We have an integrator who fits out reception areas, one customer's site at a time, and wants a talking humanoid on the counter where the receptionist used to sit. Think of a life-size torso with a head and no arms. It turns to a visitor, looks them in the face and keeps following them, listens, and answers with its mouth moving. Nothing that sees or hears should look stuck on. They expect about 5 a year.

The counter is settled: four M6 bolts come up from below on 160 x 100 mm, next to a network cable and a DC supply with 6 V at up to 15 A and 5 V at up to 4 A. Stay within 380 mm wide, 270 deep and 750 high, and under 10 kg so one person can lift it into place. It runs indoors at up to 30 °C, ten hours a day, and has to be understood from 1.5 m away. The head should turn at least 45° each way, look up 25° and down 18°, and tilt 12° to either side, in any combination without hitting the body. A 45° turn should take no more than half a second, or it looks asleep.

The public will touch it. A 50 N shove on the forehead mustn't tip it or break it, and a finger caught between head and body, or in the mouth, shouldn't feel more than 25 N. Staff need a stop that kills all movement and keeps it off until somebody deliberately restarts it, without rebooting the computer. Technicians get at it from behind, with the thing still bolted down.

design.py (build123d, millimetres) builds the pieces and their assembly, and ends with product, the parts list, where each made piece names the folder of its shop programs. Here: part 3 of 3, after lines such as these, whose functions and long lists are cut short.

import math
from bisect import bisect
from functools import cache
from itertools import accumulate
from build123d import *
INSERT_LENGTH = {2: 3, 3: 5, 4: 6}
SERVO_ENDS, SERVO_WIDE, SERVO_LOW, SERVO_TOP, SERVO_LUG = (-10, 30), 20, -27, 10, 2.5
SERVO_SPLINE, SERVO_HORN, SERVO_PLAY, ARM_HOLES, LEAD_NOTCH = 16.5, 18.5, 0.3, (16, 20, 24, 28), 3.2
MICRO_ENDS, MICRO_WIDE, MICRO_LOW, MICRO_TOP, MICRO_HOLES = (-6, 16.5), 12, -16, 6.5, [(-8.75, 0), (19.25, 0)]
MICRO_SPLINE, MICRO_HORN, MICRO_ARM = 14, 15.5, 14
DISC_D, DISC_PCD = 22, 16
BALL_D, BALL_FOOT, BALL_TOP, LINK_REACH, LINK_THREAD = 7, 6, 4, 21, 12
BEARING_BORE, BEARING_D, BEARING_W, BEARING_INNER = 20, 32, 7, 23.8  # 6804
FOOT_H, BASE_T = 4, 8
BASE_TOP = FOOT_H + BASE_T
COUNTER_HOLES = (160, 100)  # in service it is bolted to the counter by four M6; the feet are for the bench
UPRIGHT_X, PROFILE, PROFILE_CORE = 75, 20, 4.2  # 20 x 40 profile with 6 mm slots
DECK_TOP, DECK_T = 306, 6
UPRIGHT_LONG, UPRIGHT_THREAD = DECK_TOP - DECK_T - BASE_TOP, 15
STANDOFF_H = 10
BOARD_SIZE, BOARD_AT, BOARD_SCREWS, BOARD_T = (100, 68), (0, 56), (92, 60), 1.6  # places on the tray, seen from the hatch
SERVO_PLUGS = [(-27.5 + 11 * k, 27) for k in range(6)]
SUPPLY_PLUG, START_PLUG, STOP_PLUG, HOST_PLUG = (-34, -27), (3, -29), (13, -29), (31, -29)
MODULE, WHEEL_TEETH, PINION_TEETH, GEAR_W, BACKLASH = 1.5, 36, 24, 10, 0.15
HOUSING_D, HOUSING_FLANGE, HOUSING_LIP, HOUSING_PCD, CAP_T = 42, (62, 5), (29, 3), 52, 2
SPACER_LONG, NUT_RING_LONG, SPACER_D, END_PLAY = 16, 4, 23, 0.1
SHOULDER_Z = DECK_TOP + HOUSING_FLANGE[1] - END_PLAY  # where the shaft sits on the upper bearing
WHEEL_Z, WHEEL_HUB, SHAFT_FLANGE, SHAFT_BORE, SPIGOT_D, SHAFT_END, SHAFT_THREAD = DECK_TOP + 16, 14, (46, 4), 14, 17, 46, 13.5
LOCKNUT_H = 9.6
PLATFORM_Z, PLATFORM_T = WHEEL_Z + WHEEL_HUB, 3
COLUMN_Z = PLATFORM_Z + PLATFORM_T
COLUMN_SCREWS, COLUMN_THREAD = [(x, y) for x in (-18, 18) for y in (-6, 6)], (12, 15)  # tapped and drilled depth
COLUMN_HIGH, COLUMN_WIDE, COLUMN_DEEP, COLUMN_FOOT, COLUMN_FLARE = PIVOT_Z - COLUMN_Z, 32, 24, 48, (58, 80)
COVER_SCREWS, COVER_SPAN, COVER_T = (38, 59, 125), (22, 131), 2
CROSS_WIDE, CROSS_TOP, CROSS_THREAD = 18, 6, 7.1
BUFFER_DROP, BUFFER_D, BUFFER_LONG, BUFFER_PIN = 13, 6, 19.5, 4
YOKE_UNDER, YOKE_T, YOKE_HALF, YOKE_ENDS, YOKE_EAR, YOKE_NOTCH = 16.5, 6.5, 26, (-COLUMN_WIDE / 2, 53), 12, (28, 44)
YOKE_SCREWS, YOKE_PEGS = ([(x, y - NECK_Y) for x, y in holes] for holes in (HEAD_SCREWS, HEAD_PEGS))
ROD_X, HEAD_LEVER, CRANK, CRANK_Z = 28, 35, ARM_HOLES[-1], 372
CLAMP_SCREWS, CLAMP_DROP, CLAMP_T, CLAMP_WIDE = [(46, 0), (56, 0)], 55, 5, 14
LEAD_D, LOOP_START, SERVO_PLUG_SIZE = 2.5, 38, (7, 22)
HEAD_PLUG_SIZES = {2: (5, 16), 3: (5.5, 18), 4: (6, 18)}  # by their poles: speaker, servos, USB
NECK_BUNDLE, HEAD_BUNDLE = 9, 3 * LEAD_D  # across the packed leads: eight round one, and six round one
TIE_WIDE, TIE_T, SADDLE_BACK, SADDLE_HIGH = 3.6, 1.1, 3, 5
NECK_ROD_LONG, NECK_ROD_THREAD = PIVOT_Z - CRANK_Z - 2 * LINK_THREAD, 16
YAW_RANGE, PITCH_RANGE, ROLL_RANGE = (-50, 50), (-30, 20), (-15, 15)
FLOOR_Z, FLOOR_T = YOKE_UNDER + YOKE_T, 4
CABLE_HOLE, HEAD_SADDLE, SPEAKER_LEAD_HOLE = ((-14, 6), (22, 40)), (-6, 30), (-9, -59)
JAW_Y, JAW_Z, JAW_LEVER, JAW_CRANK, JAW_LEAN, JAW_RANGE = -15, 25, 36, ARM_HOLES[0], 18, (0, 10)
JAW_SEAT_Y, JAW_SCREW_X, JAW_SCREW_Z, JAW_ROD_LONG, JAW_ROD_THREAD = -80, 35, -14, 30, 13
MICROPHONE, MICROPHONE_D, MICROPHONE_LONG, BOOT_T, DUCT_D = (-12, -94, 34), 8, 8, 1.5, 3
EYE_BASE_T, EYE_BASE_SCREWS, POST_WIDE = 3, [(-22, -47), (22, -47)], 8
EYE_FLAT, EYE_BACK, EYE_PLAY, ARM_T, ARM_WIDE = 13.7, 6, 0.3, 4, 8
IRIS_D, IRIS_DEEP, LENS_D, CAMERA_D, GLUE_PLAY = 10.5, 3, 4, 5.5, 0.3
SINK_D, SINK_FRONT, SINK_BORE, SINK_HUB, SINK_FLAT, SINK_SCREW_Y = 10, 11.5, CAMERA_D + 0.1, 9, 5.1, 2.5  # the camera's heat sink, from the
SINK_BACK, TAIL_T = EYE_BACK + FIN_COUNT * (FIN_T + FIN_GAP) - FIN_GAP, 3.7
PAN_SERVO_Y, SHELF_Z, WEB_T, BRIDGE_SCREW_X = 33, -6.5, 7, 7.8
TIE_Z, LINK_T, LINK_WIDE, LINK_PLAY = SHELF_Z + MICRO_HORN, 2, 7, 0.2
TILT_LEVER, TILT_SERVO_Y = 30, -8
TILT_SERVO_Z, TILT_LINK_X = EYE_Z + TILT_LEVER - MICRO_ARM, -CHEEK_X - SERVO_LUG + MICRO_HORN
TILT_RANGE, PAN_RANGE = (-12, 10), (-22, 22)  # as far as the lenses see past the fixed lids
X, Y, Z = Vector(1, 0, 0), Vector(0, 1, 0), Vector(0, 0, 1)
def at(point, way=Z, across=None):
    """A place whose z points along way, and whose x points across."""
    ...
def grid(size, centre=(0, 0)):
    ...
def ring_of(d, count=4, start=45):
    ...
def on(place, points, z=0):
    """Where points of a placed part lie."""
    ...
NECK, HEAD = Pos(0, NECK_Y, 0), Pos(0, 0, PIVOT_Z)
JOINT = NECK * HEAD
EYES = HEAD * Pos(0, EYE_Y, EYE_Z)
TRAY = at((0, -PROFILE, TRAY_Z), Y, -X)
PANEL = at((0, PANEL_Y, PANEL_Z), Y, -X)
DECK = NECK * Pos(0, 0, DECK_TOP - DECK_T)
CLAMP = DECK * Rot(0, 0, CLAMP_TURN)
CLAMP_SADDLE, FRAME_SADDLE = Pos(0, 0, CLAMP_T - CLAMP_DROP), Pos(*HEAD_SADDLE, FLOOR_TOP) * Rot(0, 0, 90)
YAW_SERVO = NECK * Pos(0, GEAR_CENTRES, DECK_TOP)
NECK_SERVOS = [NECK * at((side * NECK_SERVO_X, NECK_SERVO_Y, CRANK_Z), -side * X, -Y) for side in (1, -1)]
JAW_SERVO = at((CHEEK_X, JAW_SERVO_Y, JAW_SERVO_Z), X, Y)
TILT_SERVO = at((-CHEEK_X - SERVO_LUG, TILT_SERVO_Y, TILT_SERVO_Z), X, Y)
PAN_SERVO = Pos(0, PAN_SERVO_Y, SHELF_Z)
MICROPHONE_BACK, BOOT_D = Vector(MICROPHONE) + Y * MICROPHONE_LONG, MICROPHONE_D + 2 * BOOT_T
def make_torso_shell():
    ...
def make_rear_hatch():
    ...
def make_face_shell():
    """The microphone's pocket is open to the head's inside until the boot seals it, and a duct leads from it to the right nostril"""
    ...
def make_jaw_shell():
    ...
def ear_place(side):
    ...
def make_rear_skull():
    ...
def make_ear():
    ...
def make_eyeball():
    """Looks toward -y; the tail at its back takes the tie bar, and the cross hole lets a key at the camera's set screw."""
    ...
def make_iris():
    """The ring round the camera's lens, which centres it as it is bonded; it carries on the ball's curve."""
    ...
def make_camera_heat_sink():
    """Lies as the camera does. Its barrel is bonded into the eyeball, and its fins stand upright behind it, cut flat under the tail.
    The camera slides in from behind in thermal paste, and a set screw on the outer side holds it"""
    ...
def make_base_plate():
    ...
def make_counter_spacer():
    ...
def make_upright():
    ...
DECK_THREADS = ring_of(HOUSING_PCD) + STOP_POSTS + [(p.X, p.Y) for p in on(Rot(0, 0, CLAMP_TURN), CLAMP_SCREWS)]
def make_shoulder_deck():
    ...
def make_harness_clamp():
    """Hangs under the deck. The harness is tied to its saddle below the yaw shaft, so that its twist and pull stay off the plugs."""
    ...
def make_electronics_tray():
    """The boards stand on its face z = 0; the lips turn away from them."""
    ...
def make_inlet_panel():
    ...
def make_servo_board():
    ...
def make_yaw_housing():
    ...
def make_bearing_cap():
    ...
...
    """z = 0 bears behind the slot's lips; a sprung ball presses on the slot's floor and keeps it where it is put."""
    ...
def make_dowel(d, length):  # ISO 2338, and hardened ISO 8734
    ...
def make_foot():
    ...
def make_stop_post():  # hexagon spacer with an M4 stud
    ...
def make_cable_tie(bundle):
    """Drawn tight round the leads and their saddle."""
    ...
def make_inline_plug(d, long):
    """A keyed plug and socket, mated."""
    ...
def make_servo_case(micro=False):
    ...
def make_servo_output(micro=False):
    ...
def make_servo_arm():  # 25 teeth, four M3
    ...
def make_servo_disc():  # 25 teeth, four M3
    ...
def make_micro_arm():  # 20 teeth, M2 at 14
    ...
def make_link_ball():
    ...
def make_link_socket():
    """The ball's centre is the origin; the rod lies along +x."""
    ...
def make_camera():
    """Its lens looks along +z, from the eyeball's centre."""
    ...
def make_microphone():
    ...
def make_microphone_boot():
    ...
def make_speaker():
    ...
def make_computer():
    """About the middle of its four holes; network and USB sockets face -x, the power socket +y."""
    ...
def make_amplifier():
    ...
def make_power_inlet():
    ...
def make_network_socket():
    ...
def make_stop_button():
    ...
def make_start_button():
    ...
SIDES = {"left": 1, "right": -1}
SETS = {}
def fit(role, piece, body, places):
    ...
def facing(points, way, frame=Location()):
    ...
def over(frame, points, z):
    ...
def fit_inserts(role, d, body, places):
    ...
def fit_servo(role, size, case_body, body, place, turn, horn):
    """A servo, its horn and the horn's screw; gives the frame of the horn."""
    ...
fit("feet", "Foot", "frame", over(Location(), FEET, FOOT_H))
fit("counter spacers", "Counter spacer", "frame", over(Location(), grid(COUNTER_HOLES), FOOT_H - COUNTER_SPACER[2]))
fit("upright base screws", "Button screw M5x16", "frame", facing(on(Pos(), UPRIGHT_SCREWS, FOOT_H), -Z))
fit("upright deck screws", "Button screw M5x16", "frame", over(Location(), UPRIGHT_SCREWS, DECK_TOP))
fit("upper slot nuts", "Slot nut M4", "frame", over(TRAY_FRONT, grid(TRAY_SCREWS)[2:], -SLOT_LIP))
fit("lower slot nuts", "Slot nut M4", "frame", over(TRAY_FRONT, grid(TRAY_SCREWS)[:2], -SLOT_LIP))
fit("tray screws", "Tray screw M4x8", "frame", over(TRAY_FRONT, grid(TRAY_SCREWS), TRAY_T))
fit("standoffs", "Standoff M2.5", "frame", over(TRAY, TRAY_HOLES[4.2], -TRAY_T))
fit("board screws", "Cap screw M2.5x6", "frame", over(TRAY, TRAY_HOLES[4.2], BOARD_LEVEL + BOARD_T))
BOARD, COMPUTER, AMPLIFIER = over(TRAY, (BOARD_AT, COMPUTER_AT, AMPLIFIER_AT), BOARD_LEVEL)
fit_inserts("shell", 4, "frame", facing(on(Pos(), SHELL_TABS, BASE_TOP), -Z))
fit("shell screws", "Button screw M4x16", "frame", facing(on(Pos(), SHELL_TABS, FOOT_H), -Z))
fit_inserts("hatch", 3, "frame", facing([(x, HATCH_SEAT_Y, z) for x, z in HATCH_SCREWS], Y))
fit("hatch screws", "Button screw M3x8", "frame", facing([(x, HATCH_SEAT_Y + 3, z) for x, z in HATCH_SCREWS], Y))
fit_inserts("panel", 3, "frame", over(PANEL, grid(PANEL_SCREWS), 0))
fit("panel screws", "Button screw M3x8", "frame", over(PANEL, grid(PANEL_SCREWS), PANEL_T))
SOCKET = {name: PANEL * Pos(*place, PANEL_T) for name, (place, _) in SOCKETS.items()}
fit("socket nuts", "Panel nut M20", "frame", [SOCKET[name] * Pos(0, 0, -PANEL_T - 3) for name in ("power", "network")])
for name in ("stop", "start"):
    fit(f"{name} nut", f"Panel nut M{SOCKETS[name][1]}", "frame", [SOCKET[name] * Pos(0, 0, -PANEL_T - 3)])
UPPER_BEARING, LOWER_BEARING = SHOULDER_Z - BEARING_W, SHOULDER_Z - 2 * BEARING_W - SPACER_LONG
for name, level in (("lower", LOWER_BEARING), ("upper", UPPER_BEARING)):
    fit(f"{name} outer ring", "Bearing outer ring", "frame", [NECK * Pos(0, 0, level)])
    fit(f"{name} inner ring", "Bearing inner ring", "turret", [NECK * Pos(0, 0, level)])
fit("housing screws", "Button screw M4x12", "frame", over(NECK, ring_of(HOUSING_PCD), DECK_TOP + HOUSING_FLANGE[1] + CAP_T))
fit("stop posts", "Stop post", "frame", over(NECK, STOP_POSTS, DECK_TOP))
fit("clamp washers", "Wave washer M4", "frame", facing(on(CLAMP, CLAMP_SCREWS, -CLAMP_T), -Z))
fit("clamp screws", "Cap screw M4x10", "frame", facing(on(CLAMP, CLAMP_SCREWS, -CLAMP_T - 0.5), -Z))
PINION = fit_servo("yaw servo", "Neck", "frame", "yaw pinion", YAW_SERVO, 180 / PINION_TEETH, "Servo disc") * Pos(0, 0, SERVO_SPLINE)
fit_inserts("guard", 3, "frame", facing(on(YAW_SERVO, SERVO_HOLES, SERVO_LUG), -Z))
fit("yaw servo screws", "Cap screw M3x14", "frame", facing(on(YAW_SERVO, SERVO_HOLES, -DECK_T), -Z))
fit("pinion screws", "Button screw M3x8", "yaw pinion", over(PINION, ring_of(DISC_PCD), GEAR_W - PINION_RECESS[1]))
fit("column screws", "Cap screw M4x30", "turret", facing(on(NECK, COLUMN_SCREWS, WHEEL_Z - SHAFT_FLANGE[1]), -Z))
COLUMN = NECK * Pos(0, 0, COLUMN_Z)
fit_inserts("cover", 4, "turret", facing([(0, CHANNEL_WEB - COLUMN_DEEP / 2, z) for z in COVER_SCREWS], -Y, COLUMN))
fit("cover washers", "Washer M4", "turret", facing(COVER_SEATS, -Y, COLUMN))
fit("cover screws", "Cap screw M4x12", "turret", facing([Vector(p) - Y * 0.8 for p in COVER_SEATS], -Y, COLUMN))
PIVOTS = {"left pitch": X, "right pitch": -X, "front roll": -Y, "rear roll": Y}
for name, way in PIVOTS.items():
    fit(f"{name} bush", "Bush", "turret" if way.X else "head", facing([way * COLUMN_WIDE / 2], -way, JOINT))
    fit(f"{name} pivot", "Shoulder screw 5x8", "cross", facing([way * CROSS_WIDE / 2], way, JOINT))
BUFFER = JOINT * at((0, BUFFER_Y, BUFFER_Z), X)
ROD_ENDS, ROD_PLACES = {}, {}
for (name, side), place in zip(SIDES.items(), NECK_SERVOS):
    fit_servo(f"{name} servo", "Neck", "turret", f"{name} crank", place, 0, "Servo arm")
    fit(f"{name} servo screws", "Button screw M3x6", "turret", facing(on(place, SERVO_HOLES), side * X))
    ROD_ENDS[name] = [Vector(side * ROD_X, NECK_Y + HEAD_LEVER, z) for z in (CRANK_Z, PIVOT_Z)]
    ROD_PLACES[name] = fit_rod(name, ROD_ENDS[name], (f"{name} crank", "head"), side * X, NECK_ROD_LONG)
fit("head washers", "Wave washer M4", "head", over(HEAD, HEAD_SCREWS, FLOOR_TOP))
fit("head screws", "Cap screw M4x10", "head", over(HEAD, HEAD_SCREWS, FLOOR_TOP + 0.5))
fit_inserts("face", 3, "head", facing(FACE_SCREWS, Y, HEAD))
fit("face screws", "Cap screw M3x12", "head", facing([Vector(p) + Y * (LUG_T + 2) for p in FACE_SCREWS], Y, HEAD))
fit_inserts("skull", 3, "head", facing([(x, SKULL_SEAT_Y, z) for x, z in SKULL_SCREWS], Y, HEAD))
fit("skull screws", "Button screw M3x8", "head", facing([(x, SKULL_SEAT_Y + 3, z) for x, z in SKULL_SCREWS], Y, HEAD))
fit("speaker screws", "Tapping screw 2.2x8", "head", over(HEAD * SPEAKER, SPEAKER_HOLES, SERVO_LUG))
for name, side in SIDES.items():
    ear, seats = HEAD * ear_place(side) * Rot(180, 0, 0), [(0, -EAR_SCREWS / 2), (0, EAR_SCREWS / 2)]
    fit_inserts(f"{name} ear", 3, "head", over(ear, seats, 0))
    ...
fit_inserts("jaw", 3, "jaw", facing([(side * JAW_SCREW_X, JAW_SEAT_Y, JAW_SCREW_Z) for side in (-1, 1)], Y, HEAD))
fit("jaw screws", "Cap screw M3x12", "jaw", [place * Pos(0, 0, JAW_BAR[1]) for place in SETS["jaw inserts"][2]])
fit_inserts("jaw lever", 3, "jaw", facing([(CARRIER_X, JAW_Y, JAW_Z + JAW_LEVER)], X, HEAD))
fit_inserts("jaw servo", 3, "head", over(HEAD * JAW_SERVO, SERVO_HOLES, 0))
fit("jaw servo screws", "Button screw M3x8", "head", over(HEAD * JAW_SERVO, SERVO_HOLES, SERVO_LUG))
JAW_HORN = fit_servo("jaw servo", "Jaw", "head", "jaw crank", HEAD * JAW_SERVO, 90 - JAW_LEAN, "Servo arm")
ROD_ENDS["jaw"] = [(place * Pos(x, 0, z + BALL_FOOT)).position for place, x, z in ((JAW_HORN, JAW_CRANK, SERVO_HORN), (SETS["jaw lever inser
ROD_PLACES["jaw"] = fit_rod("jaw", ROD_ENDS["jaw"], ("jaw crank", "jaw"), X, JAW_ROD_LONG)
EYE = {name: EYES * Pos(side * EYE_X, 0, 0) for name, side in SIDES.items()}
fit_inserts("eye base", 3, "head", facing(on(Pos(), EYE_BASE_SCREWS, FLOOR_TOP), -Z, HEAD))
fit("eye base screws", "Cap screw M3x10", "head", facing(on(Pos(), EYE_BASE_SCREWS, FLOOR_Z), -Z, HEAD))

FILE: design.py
for name, side in SIDES.items():
    fit_inserts(f"{name} post", 2, "head", facing([(side * POST_WIDE / 2, 0, 0)], side * X, EYES))
    fit(f"{name} tilt pivot", "Shoulder screw 3x8", "head", SETS[f"{name} post inserts"][2])
    fit(f"{name} camera screw", "Set screw M3x4", f"{name} eye", facing([(side * (CAMERA_D / 2 + 4), SINK_SCREW_Y, 0)], side * X, EYE[name]))
fit("lower pins", "Dowel 2x8", "eye cradle", [place * Pos(0, 0, -ARM_Z - ARM_T) for place in EYE.values()])
fit("upper pins", "Dowel 2x8", "eye cradle", [place * Pos(0, 0, ARM_Z + ARM_T - 8) for place in EYE.values()])
fit_inserts("bridge", 2, "eye cradle", over(EYES, [(-BRIDGE_SCREW_X, 0), (BRIDGE_SCREW_X, 0)], ARM_Z))
fit("bridge screws", "Cap screw M2x8", "eye cradle", [place * Pos(0, 0, ARM_T) for place in SETS["bridge inserts"][2]])
PAN_HORN = fit_servo("pan servo", "Eye", "eye cradle", "pan crank", EYES * PAN_SERVO, 90, "Micro arm")
TILT_HORN = fit_servo("tilt servo", "Eye", "head", "tilt crank", HEAD * TILT_SERVO, 90, "Micro arm")
fit("pan servo screws", "Tapping screw 2.2x8", "eye cradle", over(EYES * PAN_SERVO, MICRO_HOLES, SERVO_LUG))
fit("tilt servo screws", "Tapping screw 2.2x8", "head", facing(on(HEAD * TILT_SERVO, MICRO_HOLES), -X))
fit_inserts("tilt lever", 2, "eye cradle", facing([(TILT_LINK_X, 0, TILT_LEVER)], X, EYES))
LINK_PINS = {"left eye": EYE["left"] * Pos(0, MICRO_ARM, TIE_Z), "right eye": EYE["right"] * Pos(0, MICRO_ARM, TIE_Z), "pan crank": PAN_HORN * Pos(MICRO_ARM, 0, MICRO_HORN),
             "tilt crank": TILT_HORN * Pos(MICRO_ARM, 0, MICRO_HORN), "eye cradle": SETS["tilt lever inserts"][2][0]}
for name in SIDES:
    fit_inserts(f"{name} eye", 2, f"{name} eye", [LINK_PINS[f"{name} eye"]])
for body, place in LINK_PINS.items():
    fit(f"{body} pin", "Shoulder screw 3x2.5", body, [place])


def copies(piece, shape):
    return [place * shape for name, _, places in SETS.values() if name == piece for place in places]


def names(*roles):
    """The names of the copies that play these roles."""
    count, out = {}, {}
    for role, (piece, _, places) in SETS.items():
        first = count.get(piece, 0)
        count[piece], out[role] = first + len(places), [f"{piece}-{first + k + 1}" for k in range(len(places))]
    return [name for role in roles for name in out.get(role, [role])]


# ---------------------------------------------------------------- harness
def lead(d, colour, *legs):
    """A cable along the corners of its legs, (body, corners) each, with every corner bent round; between two legs it hangs free."""
    through = []
    for body, corners in legs:
        corners = [Vector(p) for p in corners]
        ways = [(b - a).normalized() for a, b in zip(corners, corners[1:])]
        marks = [(corners[0], ways[0])]
        for corner, before, after in zip(corners[1:], ways, ways[1:]):
            back = 3.3 * d * math.tan(math.radians(before.get_angle(after)) / 2) + 0.8
            marks += [(corner - before * back, before), (corner + after * back, after)]
        through += [[body, [round(v, 2) for v in p], [round(v, 3) for v in way]] for p, way in (*marks, (corners[-1], ways[-1]))]
    return {"d": d, "finish": f"{colour} rubber", "through": through}


def spot(place, *point):
    return (place * Pos(*point)).position


def in_head(*corners):
    return [spot(HEAD, *p) for p in corners]


def plugged(place, x, y, high, rise):
    """Out of an upright socket, and the first corner above it."""
    return [spot(place, x, y, BOARD_T + high), spot(place, x, y, BOARD_T + rise)]


def servo_plug(k):
    return [*plugged(BOARD, *SERVO_PLUGS[k], 8, 28), spot(BOARD, SERVO_PLUGS[k][0], SERVO_PLUGS[k][1] + 20, BOARD_T + 28)]


def usb_plug(y, level, lane):
    x = lane - 102
    return [spot(COMPUTER, *p) for p in ((-55, y, level), (x, y, level), (x, y + 20, lane), (x, 140, lane))]


def servo_gland(place, micro=False, run=17):
    end, low = (MICRO_ENDS[0], MICRO_LOW) if micro else (SERVO_ENDS[0], SERVO_LOW)
    return [spot(place, end - run, 0, low + 3), spot(place, end, 0, low + 3)]


def packed(bundle, angle):
    """A lead's place in a tied bundle: at this angle round it, or in its middle."""
    r = (bundle - LEAD_D) / 2
    return (0, 0) if angle is None else (r * math.sin(math.radians(angle)), r * math.cos(math.radians(angle)))


def up_the_shaft(start, angle):
    """From the tray to the tie on the harness clamp; the length in the shaft takes the twist. Gives the leg and the place in the bore."""
    tied, loose, clamp = packed(NECK_BUNDLE, angle), packed(SHAFT_BORE - LEAD_D, angle), DECK_TOP - DECK_T - CLAMP_DROP
    return ("frame", [*start, *[spot(NECK, *tied, z) for z in (clamp - 9, clamp + CLAMP_T + SADDLE_HIGH)]]), [spot(NECK, *loose, z) for z in (WHEEL_Z, COLUMN_Z + 9)]


def to_neck_servo(k, name, place):
    """Out of the column's back and between the cranks, to a plug that faces the hatch, and round the platform's cheek."""
    side = SIDES[name]
    below, shaft = up_the_shaft(servo_plug(k), 22.5 * side)
    (x, y, _), gland, low = shaft[0], servo_gland(place), COLUMN_Z + 8
    behind = gland[0].Y
    turn = [(x, y, COLUMN_Z + 15), (5 * side, behind, low), (gland[0].X, behind, low)]
    fit(f"{name} servo plug", "Servo plug", "turret", [at((32 * side, behind, low), X)])
    return lead(LEAD_D, "black", below, ("turret", [shaft[0], *turn, *gland]))


def tied_in_head(angle, rise):
    """Up through the head's floor, past the tie on its saddle."""
    x, y = packed(HEAD_BUNDLE, angle)
    return in_head(*[(HEAD_SADDLE[0] + x, HEAD_SADDLE[1] + y, z) for z in (YOKE_UNDER - 4, rise)])


def to_head(start, angle, lane, inside, *moving):
    """Up the shaft and the column's channel, and in a slack loop behind the fork to the head."""
    below, shaft = up_the_shaft(start, angle)
    x, top = math.copysign(7.6, angle or -1), COLUMN_Z + COVER_SPAN[1] + 8 - lane / 2
    channel = [spot(NECK, x, y, z) for y, z in ((lane, COLUMN_Z + 21), (lane, top), (LOOP_START, top))]
    return lead(LEAD_D, "black", below, ("turret", shaft + channel), ("head", inside), *moving)


def to_eye(name):
    return f"{name} eye", [spot(EYE[name], 0, y, 0) for y in (SINK_BACK + 2, EYE_BACK)]


def from_panel(name, x, y, deep, run):
    return [spot(SOCKET[name], x, y, -deep), spot(SOCKET[name], x, y, -deep - run)]


# the run that carries its plug and how far along, its start, its place in the shaft and in the channel, and its corners in the head
HEAD_LEADS = {
    "jaw": ((0, 56), servo_plug(0), 67.5, 5, [*tied_in_head(60, 88), *in_head((6, 9, 88)), *servo_gland(HEAD * JAW_SERVO)]),
    "tilt": ((2, 24), servo_plug(4), -67.5, 7, [*tied_in_head(0, 54), *in_head((-45.5, 30, 58), (-45.5, -31, 58)), *servo_gland(HEAD * TILT_SERVO, True)]),
    "pan": ((1, 20), servo_plug(1), -112.5, 3, [*tied_in_head(-60, 46), *in_head((-20, 2, 45), (-20, -2, 45))], ("eye cradle", servo_gland(EYES * PAN_SERVO, True, 3))),
    "left eye": ((2, 18), usb_plug(19, 13.5, 34), 112.5, 1, [*tied_in_head(120, 54), *in_head((1, -4, 54), (37, -4, 54), (37, -18, 55))], to_eye("left")),
    "right eye": ((2, 17.5), usb_plug(19, 5.5, 30), 157.5, -3, [*tied_in_head(None, 53), *in_head((-3, -4, 51), (-38, -4, 51), (-38, -18, 53))], to_eye("right")),
    "microphone": ((1, 19), usb_plug(1, 13.5, 26), None, -5, [*tied_in_head(180, 42), *in_head((2, -6, 35), (-11, -24, 32), (MICROPHONE[0], -60, MICROPHONE[2]), MICROPHONE_BACK)]),
    "speaker": ((1, 36), [*plugged(AMPLIFIER, 0, 7, 7, 48), spot(AMPLIFIER, 14, 92, 44)], -157.5, -1,
                [*tied_in_head(-120, 42), *in_head((-16, -33, 37), (*SPEAKER_LEAD_HOLE, 37), (*SPEAKER_LEAD_HOLE, SPEAKER_Z + 3))])}
PLUG_KINDS = {"speaker": "Speaker plug", "jaw": "Head servo plug", "tilt": "Head servo plug", "pan": "Head servo plug"}  # the others carry USB
for name, ((run, along), _, _, _, inside, *_) in HEAD_LEADS.items():
    start, end = inside[run:run + 2]
    fit(f"{name} plug", PLUG_KINDS.get(name, "Inline plug"), "head", [Plane(start + (end - start).normalized() * along, z_dir=end - start).location])

CABLES = [
    *[lead(3, colour, ("frame", from_panel("power", 3 * k, 3, 22, 35 + 2 * k) + plugged(BOARD, SUPPLY_PLUG[0] + 2.5 * k, SUPPLY_PLUG[1], 10, 45 - 2 * k)[::-1])) for k, colour in ((-1, "black"), (1, "red"))],
    lead(3.5, "red", ("frame", [*from_panel("power", 0, -4, 22, 24), *[spot(COMPUTER, 21.5, y, z) for y, z in ((50, 42), (50, 3.2), (29, 3.2))]])),
    *[lead(1.6, colour, ("frame", from_panel(name, 3 * k, 0, deep, run + 2 * k) + plugged(BOARD, x + 1.25 * k, y, 7, 46 - 2 * k)[::-1]))
      for name, colour, deep, run, (x, y) in (("stop", "yellow", 28, 28, STOP_PLUG), ("start", "green", 20, 36, START_PLUG)) for k in (-1, 1)],
    lead(4, "grey", ("frame", [*from_panel("network", 0, 0, 26, 20), *[spot(COMPUTER, x, -18, z) for x, z in ((-76, 42), (-76, 8), (-55, 8))]])),
    lead(3.5, "grey", ("frame", plugged(COMPUTER, 16, -24.5, 8.5, 30) + plugged(BOARD, *HOST_PLUG, 7, 30)[::-1])),
    lead(2, "red", ("frame", plugged(COMPUTER, 23, -24.5, 8.5, 24) + plugged(AMPLIFIER, -2.5, -7, 7, 26)[::-1])),
    lead(2, "black", ("frame", [*[spot(COMPUTER, -21.5, y, z) for y, z in ((30, 4.6), (44, 4.6), (44, 24))], *plugged(AMPLIFIER, 2.5, -7, 7, 22)[::-1]])),
    lead(LEAD_D, "black", ("frame", [*servo_plug(5)[:-1], *servo_gland(YAW_SERVO)])),
    to_neck_servo(2, "left", NECK_SERVOS[0]), to_neck_servo(3, "right", NECK_SERVOS[1]),
    *[to_head(*way) for _, *way in HEAD_LEADS.values()]]


if __name__ == "__main__":
    upright, ear, eyeball, iris, camera, neck_rod = make_upright(), make_ear(), make_eyeball(), make_iris(), make_camera(), make_neck_rod()
    servo_case, servo_output, heat_sink = make_servo_case(), make_servo_output(), make_camera_heat_sink()
    assembly = Compound(children=[
        Location() * make_torso_shell(),  # Torso shell-1
        Location() * make_rear_hatch(),  # Rear hatch-1
        HEAD * make_face_shell(),  # Face shell-1
        HEAD * make_jaw_shell(),  # Jaw shell-1
        HEAD * make_rear_skull(),  # Rear skull-1
        *[HEAD * ear_place(side) * ear for side in SIDES.values()],  # Ear
        *[place * eyeball for place in EYE.values()],  # Eyeball
        *[place * Rot(90, 0, 0) * iris for place in EYE.values()],  # Iris
        *[place * Rot(90, 0, 0) * camera for place in EYE.values()],  # Eye camera
        *[place * Rot(90, 0, 0) * heat_sink for place in EYE.values()],  # Camera heat sink
        Pos(0, 0, FOOT_H) * make_base_plate(),  # Base plate-1
        *[Pos(side * UPRIGHT_X, 0, BASE_TOP) * upright for side in SIDES.values()],  # Upright
        DECK * make_shoulder_deck(),  # Shoulder deck-1
        TRAY * make_electronics_tray(),  # Electronics tray-1
        BOARD * make_servo_board(),  # Servo board-1
        COMPUTER * make_computer(),  # Computer-1
        AMPLIFIER * make_amplifier(),  # Amplifier-1
        PANEL * make_inlet_panel(),  # Inlet panel-1
        SOCKET["power"] * make_power_inlet(),  # Power inlet-1
        SOCKET["network"] * make_network_socket(),  # Network socket-1
        SOCKET["stop"] * make_stop_button(),  # Stop button-1
        SOCKET["start"] * make_start_button(),  # Start button-1
        NECK * Pos(0, 0, DECK_TOP) * make_yaw_housing(),  # Yaw housing-1
        NECK * Pos(0, 0, DECK_TOP + HOUSING_FLANGE[1]) * make_bearing_cap(),  # Bearing cap-1
        NECK * Pos(0, 0, SHOULDER_Z) * make_yaw_shaft(),  # Yaw shaft-1
        NECK * Pos(0, 0, LOWER_BEARING + BEARING_W) * make_bearing_spacer(),  # Bearing spacer-1
        NECK * Pos(0, 0, LOWER_BEARING + BEARING_W) * make_outer_spacer(),  # Outer spacer-1
        NECK * Pos(0, 0, LOWER_BEARING - NUT_RING_LONG) * make_nut_ring(),  # Nut ring-1
        NECK * Pos(0, 0, LOWER_BEARING - NUT_RING_LONG) * make_locknut(),  # Locknut-1
        CLAMP * make_harness_clamp(),  # Harness clamp-1
        CLAMP * CLAMP_SADDLE * Pos(0, 0, 0.2) * make_cable_tie(NECK_BUNDLE),  # Cable tie-1
        NECK * Pos(0, 0, WHEEL_Z) * make_yaw_wheel(),  # Yaw wheel-1
        PINION * make_yaw_pinion(),  # Yaw pinion-1
        YAW_SERVO * make_gear_guard(),  # Gear guard-1
        NECK * Pos(0, 0, PLATFORM_Z) * make_servo_platform(),  # Servo platform-1
        COLUMN * make_neck_column(),  # Neck column-1
        COLUMN * make_cable_cover(),  # Cable cover-1
        JOINT * make_neck_cross(),  # Neck cross-1
        BUFFER * Pos(0, 0, -COLUMN_WIDE / 2) * make_dowel(BUFFER_PIN, COLUMN_WIDE),  # Buffer pin-1
        BUFFER * make_tube(BUFFER_D, BUFFER_PIN, -BUFFER_LONG / 2, BUFFER_LONG),  # Pitch buffer-1
        JOINT * make_head_yoke(),  # Head yoke-1
        *[ROD_PLACES[name] * neck_rod for name in SIDES],  # Neck rod
        HEAD * make_head_frame(),  # Head frame-1
        HEAD * FRAME_SADDLE * Pos(0, 0, 0.2) * make_cable_tie(HEAD_BUNDLE),  # Head cable tie-1
        HEAD * make_jaw_carrier(),  # Jaw carrier-1
        ROD_PLACES["jaw"] * make_jaw_rod(),  # Jaw rod-1
        HEAD * SPEAKER * make_speaker(),  # Speaker-1
        HEAD * at(MICROPHONE, -Y) * make_microphone(),  # Microphone-1
        HEAD * at(MICROPHONE, -Y) * make_microphone_boot(),  # Microphone boot-1
        HEAD * make_eye_base(),  # Eye base-1
        EYES * make_eye_cradle(),  # Eye cradle-1
        EYES * make_eye_bridge(),  # Eye bridge-1
        EYES * Pos(0, MICRO_ARM, TIE_Z + LINK_PLAY) * make_tie_bar(),  # Tie bar-1
        LINK_PINS["eye cradle"] * Pos(0, 0, LINK_PLAY) * make_tilt_link(),  # Tilt link-1
        *copies("Bush", make_bush()),  # Bush
        *copies("Neck servo case", servo_case),  # Neck servo case
        *copies("Neck servo output", servo_output),  # Neck servo output
        *copies("Jaw servo case", servo_case),  # Jaw servo case
        *copies("Jaw servo output", servo_output),  # Jaw servo output
        *copies("Eye servo case", make_servo_case(micro=True)),  # Eye servo case
        *copies("Eye servo output", make_servo_output(micro=True)),  # Eye servo output
        *copies("Servo disc", make_servo_disc()),  # Servo disc
        *copies("Servo arm", make_servo_arm()),  # Servo arm
        *copies("Micro arm", make_micro_arm()),  # Micro arm
        *copies("Link ball", make_link_ball()),  # Link ball
        *copies("Link socket", make_link_socket()),  # Link socket
        *copies("Bearing outer ring", make_tube(BEARING_D, BEARING_INNER + 0.1, 0, BEARING_W)),  # Bearing outer ring
        *copies("Bearing inner ring", make_tube(BEARING_INNER, BEARING_BORE, 0, BEARING_W)),  # Bearing inner ring
        *copies("Stop post", make_stop_post()),  # Stop post
        *copies("Speaker plug", make_inline_plug(*HEAD_PLUG_SIZES[2])),  # Speaker plug
        *copies("Head servo plug", make_inline_plug(*HEAD_PLUG_SIZES[3])),  # Head servo plug
        *copies("Inline plug", make_inline_plug(*HEAD_PLUG_SIZES[4])),  # Inline plug
        *copies("Servo plug", make_inline_plug(*SERVO_PLUG_SIZE)),  # Servo plug
        *copies("Counter spacer", make_counter_spacer()),  # Counter spacer
        *copies("Foot", make_foot()),  # Foot
        *copies("Shoulder screw 5x8", make_shoulder_screw(5, 8, 4, 6, 9, 3.5, 3)),  # Shoulder screw 5x8
        *copies("Shoulder screw 3x2.5", make_shoulder_screw(3, 2.5, 2, 3, 5, 2, 2)),  # Shoulder screw 3x2.5
        *copies("Shoulder screw 3x8", make_shoulder_screw(3, 8, 2, 3, 5, 2, 2)),  # Shoulder screw 3x8
        *copies("Dowel 2x8", make_dowel(2, 8)),  # Dowel 2x8
        *copies("Cap screw M2x6", make_cap_screw(2, 6)),  # Cap screw M2x6
        *copies("Cap screw M2x8", make_cap_screw(2, 8)),  # Cap screw M2x8
        *copies("Cap screw M2.5x6", make_cap_screw(2.5, 6)),  # Cap screw M2.5x6
        *copies("Cap screw M3x10", make_cap_screw(3, 10)),  # Cap screw M3x10
        *copies("Cap screw M3x12", make_cap_screw(3, 12)),  # Cap screw M3x12
        *copies("Cap screw M3x14", make_cap_screw(3, 14)),  # Cap screw M3x14
        *copies("Cap screw M3x16", make_cap_screw(3, 16)),  # Cap screw M3x16
        *copies("Cap screw M4x10", make_cap_screw(4, 10)),  # Cap screw M4x10
        *copies("Cap screw M4x12", make_cap_screw(4, 12)),  # Cap screw M4x12
        *copies("Cap screw M4x30", make_cap_screw(4, 30)),  # Cap screw M4x30
        *copies("Button screw M3x6", make_button_screw(3, 6)),  # Button screw M3x6
        *copies("Button screw M3x8", make_button_screw(3, 8)),  # Button screw M3x8
        *copies("Tray screw M4x8", make_tray_screw()),  # Tray screw M4x8
        *copies("Button screw M4x12", make_button_screw(4, 12)),  # Button screw M4x12
        *copies("Button screw M4x16", make_button_screw(4, 16)),  # Button screw M4x16
        *copies("Button screw M5x16", make_button_screw(5, 16)),  # Button screw M5x16
        *copies("Set screw M3x4", make_set_screw(3, 4)),  # Set screw M3x4
        *copies("Tapping screw 2.2x8", make_tapping_screw()),  # Tapping screw 2.2x8
        *copies("Thin nut M4", make_nut(4, 7, 2)),  # Thin nut M4
        *copies("Panel nut M12", make_nut(12, 14, 3)),  # Panel nut M12
        *copies("Panel nut M16", make_nut(16, 19, 3)),  # Panel nut M16
        *copies("Panel nut M20", make_nut(20, 24, 3)),  # Panel nut M20
        *copies("Slot nut M4", make_slot_nut()),  # Slot nut M4
        *copies("Washer M4", make_tube(9, 4.3, 0, 0.8)),  # Washer M4
        *copies("Wave washer M4", make_tube(9, 4.3, 0, 0.5)),  # Wave washer M4
        *copies("Standoff M2.5", make_tube(4.2, 2.5, 0, STANDOFF_H)),  # Standoff M2.5
        *copies("Insert M2", make_tube(3, 2, -INSERT_LENGTH[2], INSERT_LENGTH[2])),  # Insert M2
        *copies("Insert M3", make_tube(4, 3, -INSERT_LENGTH[3], INSERT_LENGTH[3])),  # Insert M3
        *copies("Insert M4", make_tube(5, 4, -INSERT_LENGTH[4], INSERT_LENGTH[4])),  # Insert M4
    ])

    PITCH = {2: 0.4, 2.5: 0.45, 3: 0.5, 4: 0.7, 5: 0.8, 6: 1, 12: 0.75, 16: 1, 20: 1}

    def thread(d, start, end, male=False):
        return {"male": male, "d": d, "pitch": PITCH[d], "from": list(start), "to": list(end)}

    def upward(d, points, low, high, male=False):
        return [thread(d, (x, y, low), (x, y, high), male) for x, y in points]

    def made(name, material, finish, **more):
        return name, {"folder": name.lower().replace(" ", "_"), "material": material, "finish": finish, **more}

    def bought(name, what, finish, material, grams, *threads):
        return name, {"bought": what, "finish": finish, "material": material, "grams": grams, **({"threads": sum(threads, [])} if threads else {})}

    def servo(size, what, grams, top, screw):
        return [bought(f"{size} servo case", what, "black plastic", "PA6", grams - screw + 1), bought(f"{size} servo output", what, "brass", "brass", screw - 1, upward(screw, AXIS, top - 6, top))]

    def put(roles, way=None, travel=30, **more):
        return {"put": names(*roles.split(", ")), **({"from": list(way), "travel": travel} if way else {}), **more}

    def group(name, way, travel, *steps, **more):
        return [{"group": name, "steps": [s for step in steps for s in (step if isinstance(step, list) else [step])]}, put(f"@{name}", way, travel, **more)]

    def joined(how, *pairs):
        return [[name, *names(host), how] for roles, host in pairs for name in names(*roles.split(", "))]

    def hinge(name, base, moves, place, axis, span=None):
        return {"name": name, "type": "hinge", "on": base, "moves": moves, "at": list(place.position), "axis": list(axis), **({"range": list(span)} if span else {})}

    def rod_steps(role, rod):
        """A rod between its two ball links."""
        down = (ROD_ENDS[role][0] - ROD_ENDS[role][1]).normalized()
        return [put(rod), put(f"{role} crank nut", down), put(f"{role} lever nut", -down),
                put(f"{role} crank socket, {role} crank ball", down), put(f"{role} lever socket, {role} lever ball", -down)]

    def drive(joint, role, rated, peak, speed, **more):
        return {"joint": joint, "by": names(f"{role} servo case", f"{role} servo output"), "rated": rated, "peak": peak, "speed": speed, "brake": False, **more}

    AXIS, ALUMINIUM, SHEET = [(0, 0)], "aluminium 6061-T6", "aluminium 5052-H32"
    WHITE, BLACK, ANODISED = "#efeee9 paint", "black paint", "black anodised"
    FEEDBACK = "potentiometer; reports position, load and temperature; stored torque limit and overload cut-out"
    BODIES = {
        "frame": [], "yaw pinion": ["Yaw pinion-1"],
        "turret": ["Yaw shaft-1", "Bearing spacer-1", "Nut ring-1", "Locknut-1", "Yaw wheel-1", "Servo platform-1", "Neck column-1", "Cable cover-1", "Buffer pin-1", "Pitch buffer-1"],
        "left crank": [], "right crank": [], "left rod": ["Neck rod-1"], "right rod": ["Neck rod-2"], "cross": ["Neck cross-1"],
        "head": ["Head yoke-1", "Head frame-1", "Face shell-1", "Rear skull-1", "Ear-1", "Ear-2", "Speaker-1", "Microphone-1", "Microphone boot-1", "Eye base-1", "Head cable tie-1"],
        "jaw": ["Jaw carrier-1", "Jaw shell-1"], "jaw crank": [], "jaw rod": ["Jaw rod-1"],
        "eye cradle": ["Eye cradle-1", "Eye bridge-1"], "tilt crank": [], "tilt link": ["Tilt link-1"], "pan crank": [], "tie bar": ["Tie bar-1"],
        "left eye": ["Eyeball-1", "Iris-1", "Eye camera-1", "Camera heat sink-1"], "right eye": ["Eyeball-2", "Iris-2", "Eye camera-2", "Camera heat sink-2"]}

    STEPS = [
        put("Base plate-1"), put("feet, counter spacers", -Z), put("Upright-1, Upright-2", Z), put("upright base screws", -Z),
        put("lower slot nuts", Z, UPRIGHT_LONG), put("upper slot nuts", Z, UPRIGHT_LONG),
        group("tray", -Y, 60, put("Electronics tray-1"), put("standoffs", -Y), put("Servo board-1, Computer-1, Amplifier-1", Y), put("board screws", Y)),
        put("tray screws", -Y), put("Shoulder deck-1", Z), put("upright deck screws", Z),
        put("Yaw housing-1", Z, 50), put("lower outer ring, lower inner ring", Z, 50), put("Bearing spacer-1, Outer spacer-1", Z, 50), put("upper outer ring, upper inner ring", Z),
        put("Bearing cap-1", Z), put("housing screws", Z), put("stop posts", Z),
        group("column", Z, 70, put("Neck column-1"), [put(f"{name} pitch bush", side * X) for name, side in SIDES.items()],
              group("cross", Z, 40, put("Neck cross-1"), put("Pitch buffer-1", X)), put("left pitch pivot", X), put("right pitch pivot", -X), put("Buffer pin-1", X, 40),
              put("Servo platform-1", -Z), put("Yaw wheel-1", -Z), put("Yaw shaft-1", -Z), put("column screws", -Z, 80),
              group("cable cover", Y, 40, put("Cable cover-1"), put("cover inserts", -Y)), put("cover washers", -Y), put("cover screws", -Y)),
        put("Nut ring-1", -Z), put("Locknut-1", -Z), put("Harness clamp-1", path=[[0, 0, -5], [0, 90, 0]]), put("clamp washers", -Z), put("clamp screws", -Z),
        put("Cable tie-1", in_place="tied"),
        group("yaw drive", Y, 80, put("yaw servo case, yaw servo output"), put("yaw servo horn", Z), put("yaw servo horn screw", Z), put("Yaw pinion-1", Z), put("pinion screws", Z),
              group("guard", Y, 60, put("Gear guard-1"), put("guard inserts", -Z))), put("yaw servo screws", -Z),
        group("yoke", Z, 40, put("Head yoke-1"), put("front roll bush", -Y), put("rear roll bush", Y)),
        put("front roll pivot", -Y), put("rear roll pivot", Y),
        *[[*group(f"{name} neck drive", None, 0, put(f"{name} servo case, {name} servo output"), put(f"{name} servo horn", -side * X), put(f"{name} servo horn screw", -side * X),
                  group(f"{name} rod", -side * X, 30, rod_steps(name, BODIES[f"{name} rod"][0])), put(f"{name} crank ball screw", -side * X),
                  path=[[5 * side, 0, 0], [0, 0, 20], [50 * side, 0, 0]]),
           put(f"{name} servo screws", side * X, 40), put(f"{name} lever ball screw", side * X)] for name, side in SIDES.items()],
        put("left servo plug, right servo plug", Y),
        group("torso", Z, 560, put("Torso shell-1"), put("shell inserts", -Z), put("hatch inserts, panel inserts", Y)), put("shell screws", -Z),
        group("inlet panel", Y, 50, put("Inlet panel-1"), put("Power inlet-1, Network socket-1, Stop button-1, Start button-1", Y, 40), put("socket nuts, stop nut, start nut", -Y, 40)), put("panel screws", Y),
        group("head", Z, 80, put("Head frame-1"), put("skull inserts", Y), put("left hinge inserts, jaw servo inserts", X), put("right hinge inserts", -X),
              put("Speaker-1", -Z), put("speaker screws", -Z),
              group("eyes", None, 0, put("Eye base-1"), put("eye base inserts", -Z), put("left post inserts", X), put("right post inserts", -X),
                    group("cradle", Z, 40, put("Eye cradle-1"), put("bridge inserts", Z), put("lower pins", Z)), put("left tilt pivot", X, 50), put("right tilt pivot", -X, 50),
                    put("pan servo case, pan servo output", Y), put("pan servo screws", Z), put("pan servo horn", Z), put("pan servo horn screw", Z),
                    *[group(f"{name} eye", Z, 40, put(f"Eyeball-{k}"), put(f"{name} eye inserts", Z), put(f"Camera heat sink-{k}", Y, 40),
                            put(f"Eye camera-{k}", Y, 40), put(f"Iris-{k}", -Y), put(f"{name} camera screw", side * X)) for k, (name, side) in enumerate(SIDES.items(), 1)],
                    put("Tie bar-1", Z), put("left eye pin, right eye pin, pan crank pin", Z),
                    group("bridge", Z, 30, put("Eye bridge-1"), put("tilt lever inserts", X, 60), put("upper pins", -Z)), put("bridge screws", Z), path=[[0, 0, 3], [0, -90, 0]]),
              put("eye base screws", -Z),
              put("tilt servo case, tilt servo output", -X), put("tilt servo screws", -X), put("tilt servo horn", X, 70), put("tilt servo horn screw", X, 70),
              group("carrier", -Z, 90, put("Jaw carrier-1"), put("jaw lever inserts", X), *[put(f"{name} hinge bush", -side * X, 20) for name, side in SIDES.items()]),
              put("left hinge pivot", X), put("right hinge pivot", -X),
              put("jaw servo case, jaw servo output", X, 40), put("jaw servo screws", X), put("jaw servo horn", X), put("jaw servo horn screw", X),
              group("jaw rod", X, 30, rod_steps("jaw", "Jaw rod-1")), put("jaw crank ball screw, jaw lever ball screw", X)),
        put("head washers", Z, 130), put("head screws", Z, 130), put("Tilt link-1", path=[[8, 0, 0], [0, -90, 0]]), put("tilt crank pin, eye cradle pin", X, 70),
        put("speaker plug", path=[[6, 0, 5], [0, 0, 110]]), put("microphone plug, pan plug, jaw plug", Z, 110),
        put("left eye plug", path=[[-6, 0, 0], [0, 0, 110]]), put("right eye plug, tilt plug", -X, 50), put("Head cable tie-1", in_place="tied"),
        group("face", -Y, 160, put("Face shell-1"), put("face inserts", Y, 100), group("microphone", Y, 130, put("Microphone boot-1"), put("Microphone-1", Y))), put("face screws", Y, 130),
        group("jaw", None, 0, put("Jaw shell-1"), put("jaw inserts", Y, 60), path=[[0, 0, -9], [0, -140, 0]]), put("jaw screws", Y, 130),
        group("skull", Y, 130, put("Rear skull-1"),
              *[[*group(f"{name} ear", side * X, 20, put(f"Ear-{k}"), put(f"{name} ear inserts", -side * X)), put(f"{name} ear screws", -side * X)] for k, (name, side) in enumerate(SIDES.items(), 1)]),
        put("skull screws", Y, 40), put("Rear hatch-1", Y, 40), put("hatch screws", Y, 40)]

    product = {
        "name": "Josef humanoid reception robot bust",
        "yearly": 5,
        "pieces": dict([
            *[made(name, "PA12", WHITE, inside=BLACK) for name in ("Torso shell", "Rear hatch", "Face shell")], made("Jaw shell", "PA12", WHITE),
            *[made(name, "PA12", BLACK) for name in ("Rear skull", "Ear")],
            *[made(name, "PA12", "black plastic") for name in ("Harness clamp", "Gear guard", "Cable cover", "Head frame", "Jaw carrier", "Eye base", "Eye cradle", "Eye bridge")],
            made("Eyeball", "PA12", "#dcdad2 paint"), made("Iris", "resin", "#1d5678 plastic"),
            made("Camera heat sink", ALUMINIUM, ANODISED, threads=[thread(3, *[(side * d / 2, 0, -SINK_SCREW_Y) for d in (SINK_BORE, SINK_D)]) for side in (-1, 1)]),
            made("Base plate", "mild steel S235", BLACK, threads=upward(6, grid(COUNTER_HOLES), 0, BASE_T)),
            made("Upright", "aluminium 6063-T6", "aluminium", threads=[t for low in (0, UPRIGHT_LONG - UPRIGHT_THREAD) for t in upward(5, [(0, -PROFILE / 2), (0, PROFILE / 2)], low, low + UPRIGHT_THREAD)]),
            made("Shoulder deck", SHEET, ANODISED, threads=upward(4, DECK_THREADS, 0, DECK_T)),
            made("Electronics tray", SHEET, "aluminium"), made("Inlet panel", SHEET, ANODISED), made("Bearing cap", SHEET, "aluminium"),
            made("Servo board", "FR4", "green plastic"),
            *[made(name, ALUMINIUM, "aluminium") for name in ("Yaw housing", "Bearing spacer", "Outer spacer", "Nut ring", "Counter spacer")],
            made("Yaw shaft", ALUMINIUM, "aluminium", threads=upward(20, AXIS, -SHAFT_END, SHAFT_THREAD - SHAFT_END - SHAFT_RELIEF[1], male=True)),
            made("Yaw wheel", ALUMINIUM, ANODISED), made("Yaw pinion", "acetal (POM)", "black plastic"),
            made("Servo platform", SHEET, ANODISED, threads=[thread(3, (x, y, z), (x - math.copysign(PLATFORM_T, x), y, z)) for x, y, z in PLATFORM_THREADS]),
            made("Neck column", ALUMINIUM, ANODISED, threads=upward(4, COLUMN_SCREWS, 0, COLUMN_THREAD[0])),
            made("Neck cross", ALUMINIUM, ANODISED, threads=[thread(4, way * (CROSS_WIDE / 2 - CROSS_THREAD), way * CROSS_WIDE / 2) for way in PIVOTS.values()]),
            made("Head yoke", ALUMINIUM, ANODISED, threads=upward(4, YOKE_SCREWS, YOKE_UNDER, FLOOR_Z) + [thread(3, *[(side * x, HEAD_LEVER, 0) for x in YOKE_LUG_X]) for side in (-1, 1)]),
            made("Bush", "phosphor bronze", "bronze"),
            *[made(name, "mild steel S235", "blackened steel", threads=[t for low in (0, long - deep) for t in upward(4, AXIS, low, low + deep, True)])
              for name, long, deep in (("Neck rod", NECK_ROD_LONG, NECK_ROD_THREAD), ("Jaw rod", JAW_ROD_LONG, JAW_ROD_THREAD))],
            made("Tie bar", "acetal (POM)", "black plastic"), made("Tilt link", "acetal (POM)", "black plastic"),
            *servo("Neck", f"standard-size serial bus servo, 270 degrees, 6 V 2.2 A, 2 N m, 275:1 metal gears, {FEEDBACK}", 60, SERVO_SPLINE, 3),
            *servo("Jaw", f"standard-size serial bus servo, 6 V 1.4 A, 1 N m, metal gears, {FEEDBACK}", 55, SERVO_SPLINE, 3),
            *servo("Eye", f"micro serial bus servo, 6 V 0.7 A, 0.2 N m, metal gears, {FEEDBACK}", 13, MICRO_SPLINE, 2),
            bought("Servo disc", "servo disc horn, 25-tooth spline, 4 x M3", ANODISED, "aluminium", 3, upward(3, ring_of(DISC_PCD), SERVO_HORN - 3, SERVO_HORN)),
            bought("Servo arm", "servo arm, 25-tooth spline, M3 at 16, 20, 24 and 28", ANODISED, "aluminium", 3, upward(3, [(r, 0) for r in ARM_HOLES], SERVO_HORN - 4, SERVO_HORN)),
            bought("Micro arm", "micro servo arm, 20-tooth spline, M2 at 14", ANODISED, "aluminium", 1, upward(2, [(MICRO_ARM, 0)], MICRO_HORN - 3, MICRO_HORN)),
            bought("Link ball", "ball link M4 with 7 mm ball, bore 3", "blackened steel", "steel", 1.4),
            bought("Link socket", "ball link M4 with 7 mm ball, bore 3", "black plastic", "PA6", 0.7, [thread(4, (LINK_REACH - 11, 0, 0), (LINK_REACH, 0, 0))]),
            bought("Locknut", "self-locking bearing nut GUK M20 x 1, nylon insert", "zinc steel", "steel", 26, upward(20, AXIS, -LOCKNUT_H, 0)),
            bought("Stop post", "hexagon spacer 8 x 15 with M4 stud", "zinc steel", "steel", 6, upward(4, AXIS, -6, 0, True)),
            *[bought(name, "cable tie 3.6 x 100", "black plastic", "PA6", 0.4) for name in ("Cable tie", "Head cable tie")],
            bought("Pitch buffer", "polyurethane tube 6 x 4, 95 Shore A, 19.5 long", "black rubber", "TPU", 0.35),
            bought("Buffer pin", "hardened dowel pin ISO 8734 4 x 32", "steel", "steel", 3.1),
            bought("Microphone boot", "silicone holder for an 8 mm microphone capsule", "black rubber", "silicone", 0.6),
            bought("Servo plug", "keyed inline connector pair, 3-pole, 5 A", "black plastic", "PA6", 1.5),
            bought("Speaker plug", "keyed inline connector pair, 2-pole, 2 A", "white plastic", "PA6", 0.6),
            bought("Head servo plug", "keyed inline connector pair, 3-pole, 3 A", "red plastic", "PA6", 0.8),
            bought("Inline plug", "keyed inline connector pair, 4-pole, 2 A", "black plastic", "PA6", 1),
            bought("Shoulder screw 5x8", "shoulder screw 5 x 8, M4 with locking patch", "blackened steel", "steel", 3.4, upward(4, AXIS, -6, 0, True)),
            bought("Shoulder screw 3x2.5", "shoulder screw 3 x 2.5, M2 with locking patch", "steel", "steel", 0.5, upward(2, AXIS, -3, 0, True)),
            bought("Shoulder screw 3x8", "shoulder screw 3 x 8, M2 with locking patch", "steel", "steel", 0.8, upward(2, AXIS, -3, 0, True)),
            bought("Tray screw M4x8", "button head socket screw M4 x 8 with captive washer", "blackened steel", "steel", 1.6, upward(4, AXIS, -7.2, 0, True)),
            bought("Slot nut M4", "T-slot nut M4 with spring ball, for 6 mm slot", "zinc steel", "steel", 4, upward(4, AXIS, -3.3, 1.2)),
            bought("Eye camera", "USB camera module 5.5 mm, 5 V 0.15 A", "black plastic", "ABS", 2),
            bought("Microphone", "USB microphone capsule 8 mm, 5 V", "black plastic", "aluminium", 2),
            bought("Speaker", "loudspeaker 40 mm, 4 ohm 3 W", "black plastic", "ABS", 28),
            bought("Computer", "single-board computer Raspberry Pi 4 with heat sink, 5 V 7 W", "green plastic", "FR4", 52),
            bought("Amplifier", "class D amplifier module PAM8302, 5 V 2.5 W", "blue plastic", "FR4", 4),
            bought("Power inlet", "4-pole panel connector M20, 25 A, for 6 V and 5 V DC", "black plastic", "PA6", 18, upward(20, AXIS, -12, 0, True)),
            bought("Network socket", "RJ45 panel coupler M20", "black plastic", "PA6", 14, upward(20, AXIS, -12, 0, True)),
            bought("Stop button", "latching emergency stop switch 16 mm, normally closed, 3 A", "red plastic", "PA6", 16, upward(16, AXIS, -12, 0, True)),
            bought("Start button", "momentary push button 12 mm, normally open, 2 A", "green plastic", "PA6", 6, upward(12, AXIS, -10, 0, True)),
            bought("Panel nut M12", "panel nut M12 x 0.75", "black plastic", "PA6", 0.3, upward(12, AXIS, 0, 3)),
            bought("Panel nut M20", "panel nut M20 x 1", "black plastic", "PA6", 1, upward(20, AXIS, 0, 3)),
            bought("Panel nut M16", "panel nut M16 x 1", "black plastic", "PA6", 0.5, upward(16, AXIS, 0, 3)),
            *[(f"Cap screw {size}", {"bought": f"ISO4762 {size}", "finish": "blackened steel"}) for size in ("M2x6", "M2x8", "M2.5x6", "M3x10", "M3x12", "M3x14", "M3x16", "M4x10", "M4x12", "M4x30")],
            *[(f"Button screw {size}", {"bought": f"ISO7380 {size}"}) for size in ("M3x6", "M3x8", "M4x12", "M4x16", "M5x16")],
            *[(f"Insert M{d}", {"bought": f"INSERT M{d}x{length}"}) for d, length in INSERT_LENGTH.items()],
            *[(name, {"bought": what, "finish": "blackened steel"}) for name, what in (("Thin nut M4", "ISO4035 M4"), ("Washer M4", "ISO7089 M4"), ("Wave washer M4", "DIN137 M4"))],
            *[(name, {"bought": what}) for name, what in (
                ("Bearing outer ring", "BEARING 6804"), ("Bearing inner ring", "BEARING 6804"), ("Foot", "FOOT 20x4"), ("Set screw M3x4", "ISO4026 M3x4"), ("Dowel 2x8", "ISO2338 2x8"),
                ("Tapping screw 2.2x8", "TAPPING 2.2x8"), ("Standoff M2.5", "STANDOFF M2.5x10"))]]),
        "bodies": {body: own + names(*[role for role, (_, carrier, _) in SETS.items() if carrier == body]) for body, own in BODIES.items()},
        # The screws of horns, ball links, gears, cameras and stop posts get medium threadlocker, which isn't listed
        "joins": [
            *joined("press", ("shell inserts, hatch inserts, panel inserts", "Torso shell-1"), ("standoffs", "Electronics tray-1"), ("cover inserts", "Cable cover-1"),
                    ("guard inserts", "Gear guard-1"), ("left pitch bush, right pitch bush, Buffer pin-1", "Neck column-1"), ("front roll bush, rear roll bush", "Head yoke-1"),
                    ("skull inserts, jaw servo inserts, left hinge inserts, right hinge inserts", "Head frame-1"), ("face inserts", "Face shell-1"),
                    ("left ear inserts", "Ear-1"), ("right ear inserts", "Ear-2"), ("jaw inserts", "Jaw shell-1"),
                    ("jaw lever inserts", "Jaw carrier-1"), ("eye base inserts, left post inserts, right post inserts", "Eye base-1"),
                    ("Microphone boot-1", "Face shell-1"), ("Microphone-1", "Microphone boot-1"),
                    ("bridge inserts", "Eye cradle-1"), ("tilt lever inserts", "Eye bridge-1"), ("left eye inserts", "Eyeball-1"), ("right eye inserts", "Eyeball-2")),
            *joined("tie", ("Cable tie-1", "Harness clamp-1"), ("Head cable tie-1", "Head frame-1")),
            *joined("glue", ("feet, counter spacers", "Base plate-1"), ("left hinge bush, right hinge bush", "Jaw carrier-1"), ("lower pins", "Eye cradle-1"), ("upper pins", "Eye bridge-1"),
                    ("Iris-1, Camera heat sink-1", "Eyeball-1"), ("Iris-2, Camera heat sink-2", "Eyeball-2"))],
        # Past its range, yaw meets the stop posts, pitch the buffer, roll the fork, and the jaw the lug on the head frame. Without power the level head settles back onto the buffer
        "joints": [
            hinge("neck yaw", "frame", "turret", NECK * Pos(0, 0, UPPER_BEARING), Z, YAW_RANGE),
            hinge("neck pitch", "turret", "cross", JOINT, X, PITCH_RANGE),
            hinge("neck roll", "cross", "head", JOINT, Y, ROLL_RANGE),
            hinge("jaw", "head", "jaw", HEAD * Pos(0, JAW_Y, JAW_Z), X, JAW_RANGE),
            hinge("eye tilt", "head", "eye cradle", EYES, X, TILT_RANGE),
            hinge("eye pan", "eye cradle", "pan crank", PAN_HORN, Z, PAN_RANGE),
            hinge("yaw pinion", "frame", "yaw pinion", PINION, Z),
            *[hinge(f"{name} crank", "turret", f"{name} crank", place, X) for name, place in zip(SIDES, NECK_SERVOS)],
            hinge("jaw crank", "head", "jaw crank", JAW_HORN, X),
            *[{"name": f"{role} rod", "type": "ball", "on": f"{role} crank", "moves": f"{role} rod", "at": list(low), "axis": list((high - low).normalized())} for role, (low, high) in ROD_ENDS.items()],
            hinge("tilt crank", "head", "tilt crank", TILT_HORN, X),
            hinge("tilt link", "tilt crank", "tilt link", LINK_PINS["tilt crank"], X),
            hinge("tie bar", "pan crank", "tie bar", LINK_PINS["pan crank"], Z),
            *[hinge(f"{name} eye", "eye cradle", f"{name} eye", place, Z) for name, place in EYE.items()]],
        "loops": [
            *[{"type": "ball", "between": [f"{role} rod", "jaw" if role == "jaw" else "head"], "at": list(high), "axis": list(X)} for role, (_, high) in ROD_ENDS.items()],
            {"between": ["tilt link", "eye cradle"], "at": list(LINK_PINS["eye cradle"].position), "axis": list(X)},
            *[{"between": ["tie bar", f"{name} eye"], "at": list(LINK_PINS[f"{name} eye"].position), "axis": list(Z)} for name in SIDES]],
        "couples": [{"follows": "yaw pinion", "drive": "neck yaw", "ratio": -WHEEL_TEETH / PINION_TEETH, "between": ["Yaw pinion-1", "Yaw wheel-1"]}],
        # Peak is the servo's stall torque through gears or levers, less friction; rated is a third of it
        # Both neck servos drive pitch and roll together, and each of the two drives names one of them
        "drives": [
            drive("neck yaw", "yaw", 0.93, 2.8, 240), drive("neck pitch", "left", 1.55, 4.7, 280, **{"with": "neck roll"}), drive("neck roll", "right", 1.25, 3.8, 350, **{"with": "neck pitch"}),
            drive("jaw", "jaw", 0.7, 2.1, 160), drive("eye tilt", "tilt", 0.13, 0.4, 260), drive("eye pan", "pan", 0.06, 0.19, 500)],
        # Rails, from an outside supply through the power inlet:
        #   6 V 15 A, red and black 1.5 mm2, to J1 of the servo board; 10 A fuse F1, the bulk capacitors, relays K1 and K2 in series (16 A DC each),
        #     then a fuse to each servo plug (3 A neck, 2 A jaw, 1 A eyes); the six servos stall at 9.4 A in all
        #   5 V 4 A to the computer; from its header to the amplifier, from its USB sockets to both eye cameras and the microphone
        #   3.3 V from U2 on the servo board, behind the relays, for the bus drivers
        # Three-core leads (ground, 6 V, half-duplex data) from J4 to J9: jaw, eye pan, left neck, right neck, eye tilt, yaw. Each servo has its own driver,
        #   wakes without torque, and reports its position and load; the computer starts from the measured pose, and backs off a blocked axis
        # The start button, on two wires to J10, pulls in K1, which holds itself; the computer then closes K2. The stop button, on two wires to J2, lies in
        #   both coils: it cuts all drives, and they stay off after its release until start is pressed. The computer stays on, and reads the rail behind
        #   each relay, so it knows of a stop, and of a welded contact. The coils take 0.2 A, through a 1 A fuse in each feed: F8 to start, F9 to hold
        # Computer to J3, seven cores: ground, armed, enable, live, direction, transmit, receive; to the amplifier: sound; amplifier to speaker: two cores;
        #   network socket to computer: patch lead. It listens between its answers. No brakes, no fans
        # Through the hatch, the yaw servo slides out with its pinion and guard after four screws, and each neck servo parts at its plug
        # With the rear skull off, each lead to the head parts at an inline plug, and the head comes off at the four screws of its frame
        # Each kind of circuit has its own plug, which mates with no other: 2 poles for the speaker, 3 for the 6 V servos, 4 for USB
        # The plugs on the boards, angled ones at the computer, aren't drawn: a lead ends at its socket's mouth
        # The leads are drawn through the shaft before the USB plugs go on; the order lists no cables
        "cables": CABLES,
        "order": [s for step in STEPS for s in (step if isinstance(step, list) else [step])],
        "show": [{"move": dict(zip(("neck yaw", "neck pitch", "neck roll", "jaw", "eye tilt", "eye pan"), pose)), "seconds": seconds} for *pose, seconds in (
            (0, 0, 0, 0, -8, 20, 0.4), (42, -15, 0, 0, -8, 0, 0.9), (8, 0, 0, 0, -8, 8, 0.6), (0, 15, 0, 0, -12, 8, 0.5), (0, -4, 0, 10, 0, 8, 0.5), (0, -4, 10, 1, 0, 8, 0.4),
            (0, -4, 10, 9, 0, 8, 0.3), (0, -4, 0, 0, 0, -20, 0.4), (-30, -10, -9, 0, 10, 0, 1.2), (-30, -10, -9, 10, 10, 0, 0.3), (0, 0, 0, 0, 0, 0, 1))],
        "spec": {"size": [338, 235, 682], "grams": 8000, "volts": 6, "watts": 25, "mates": [["Base plate-1", "M6"]]},
    }
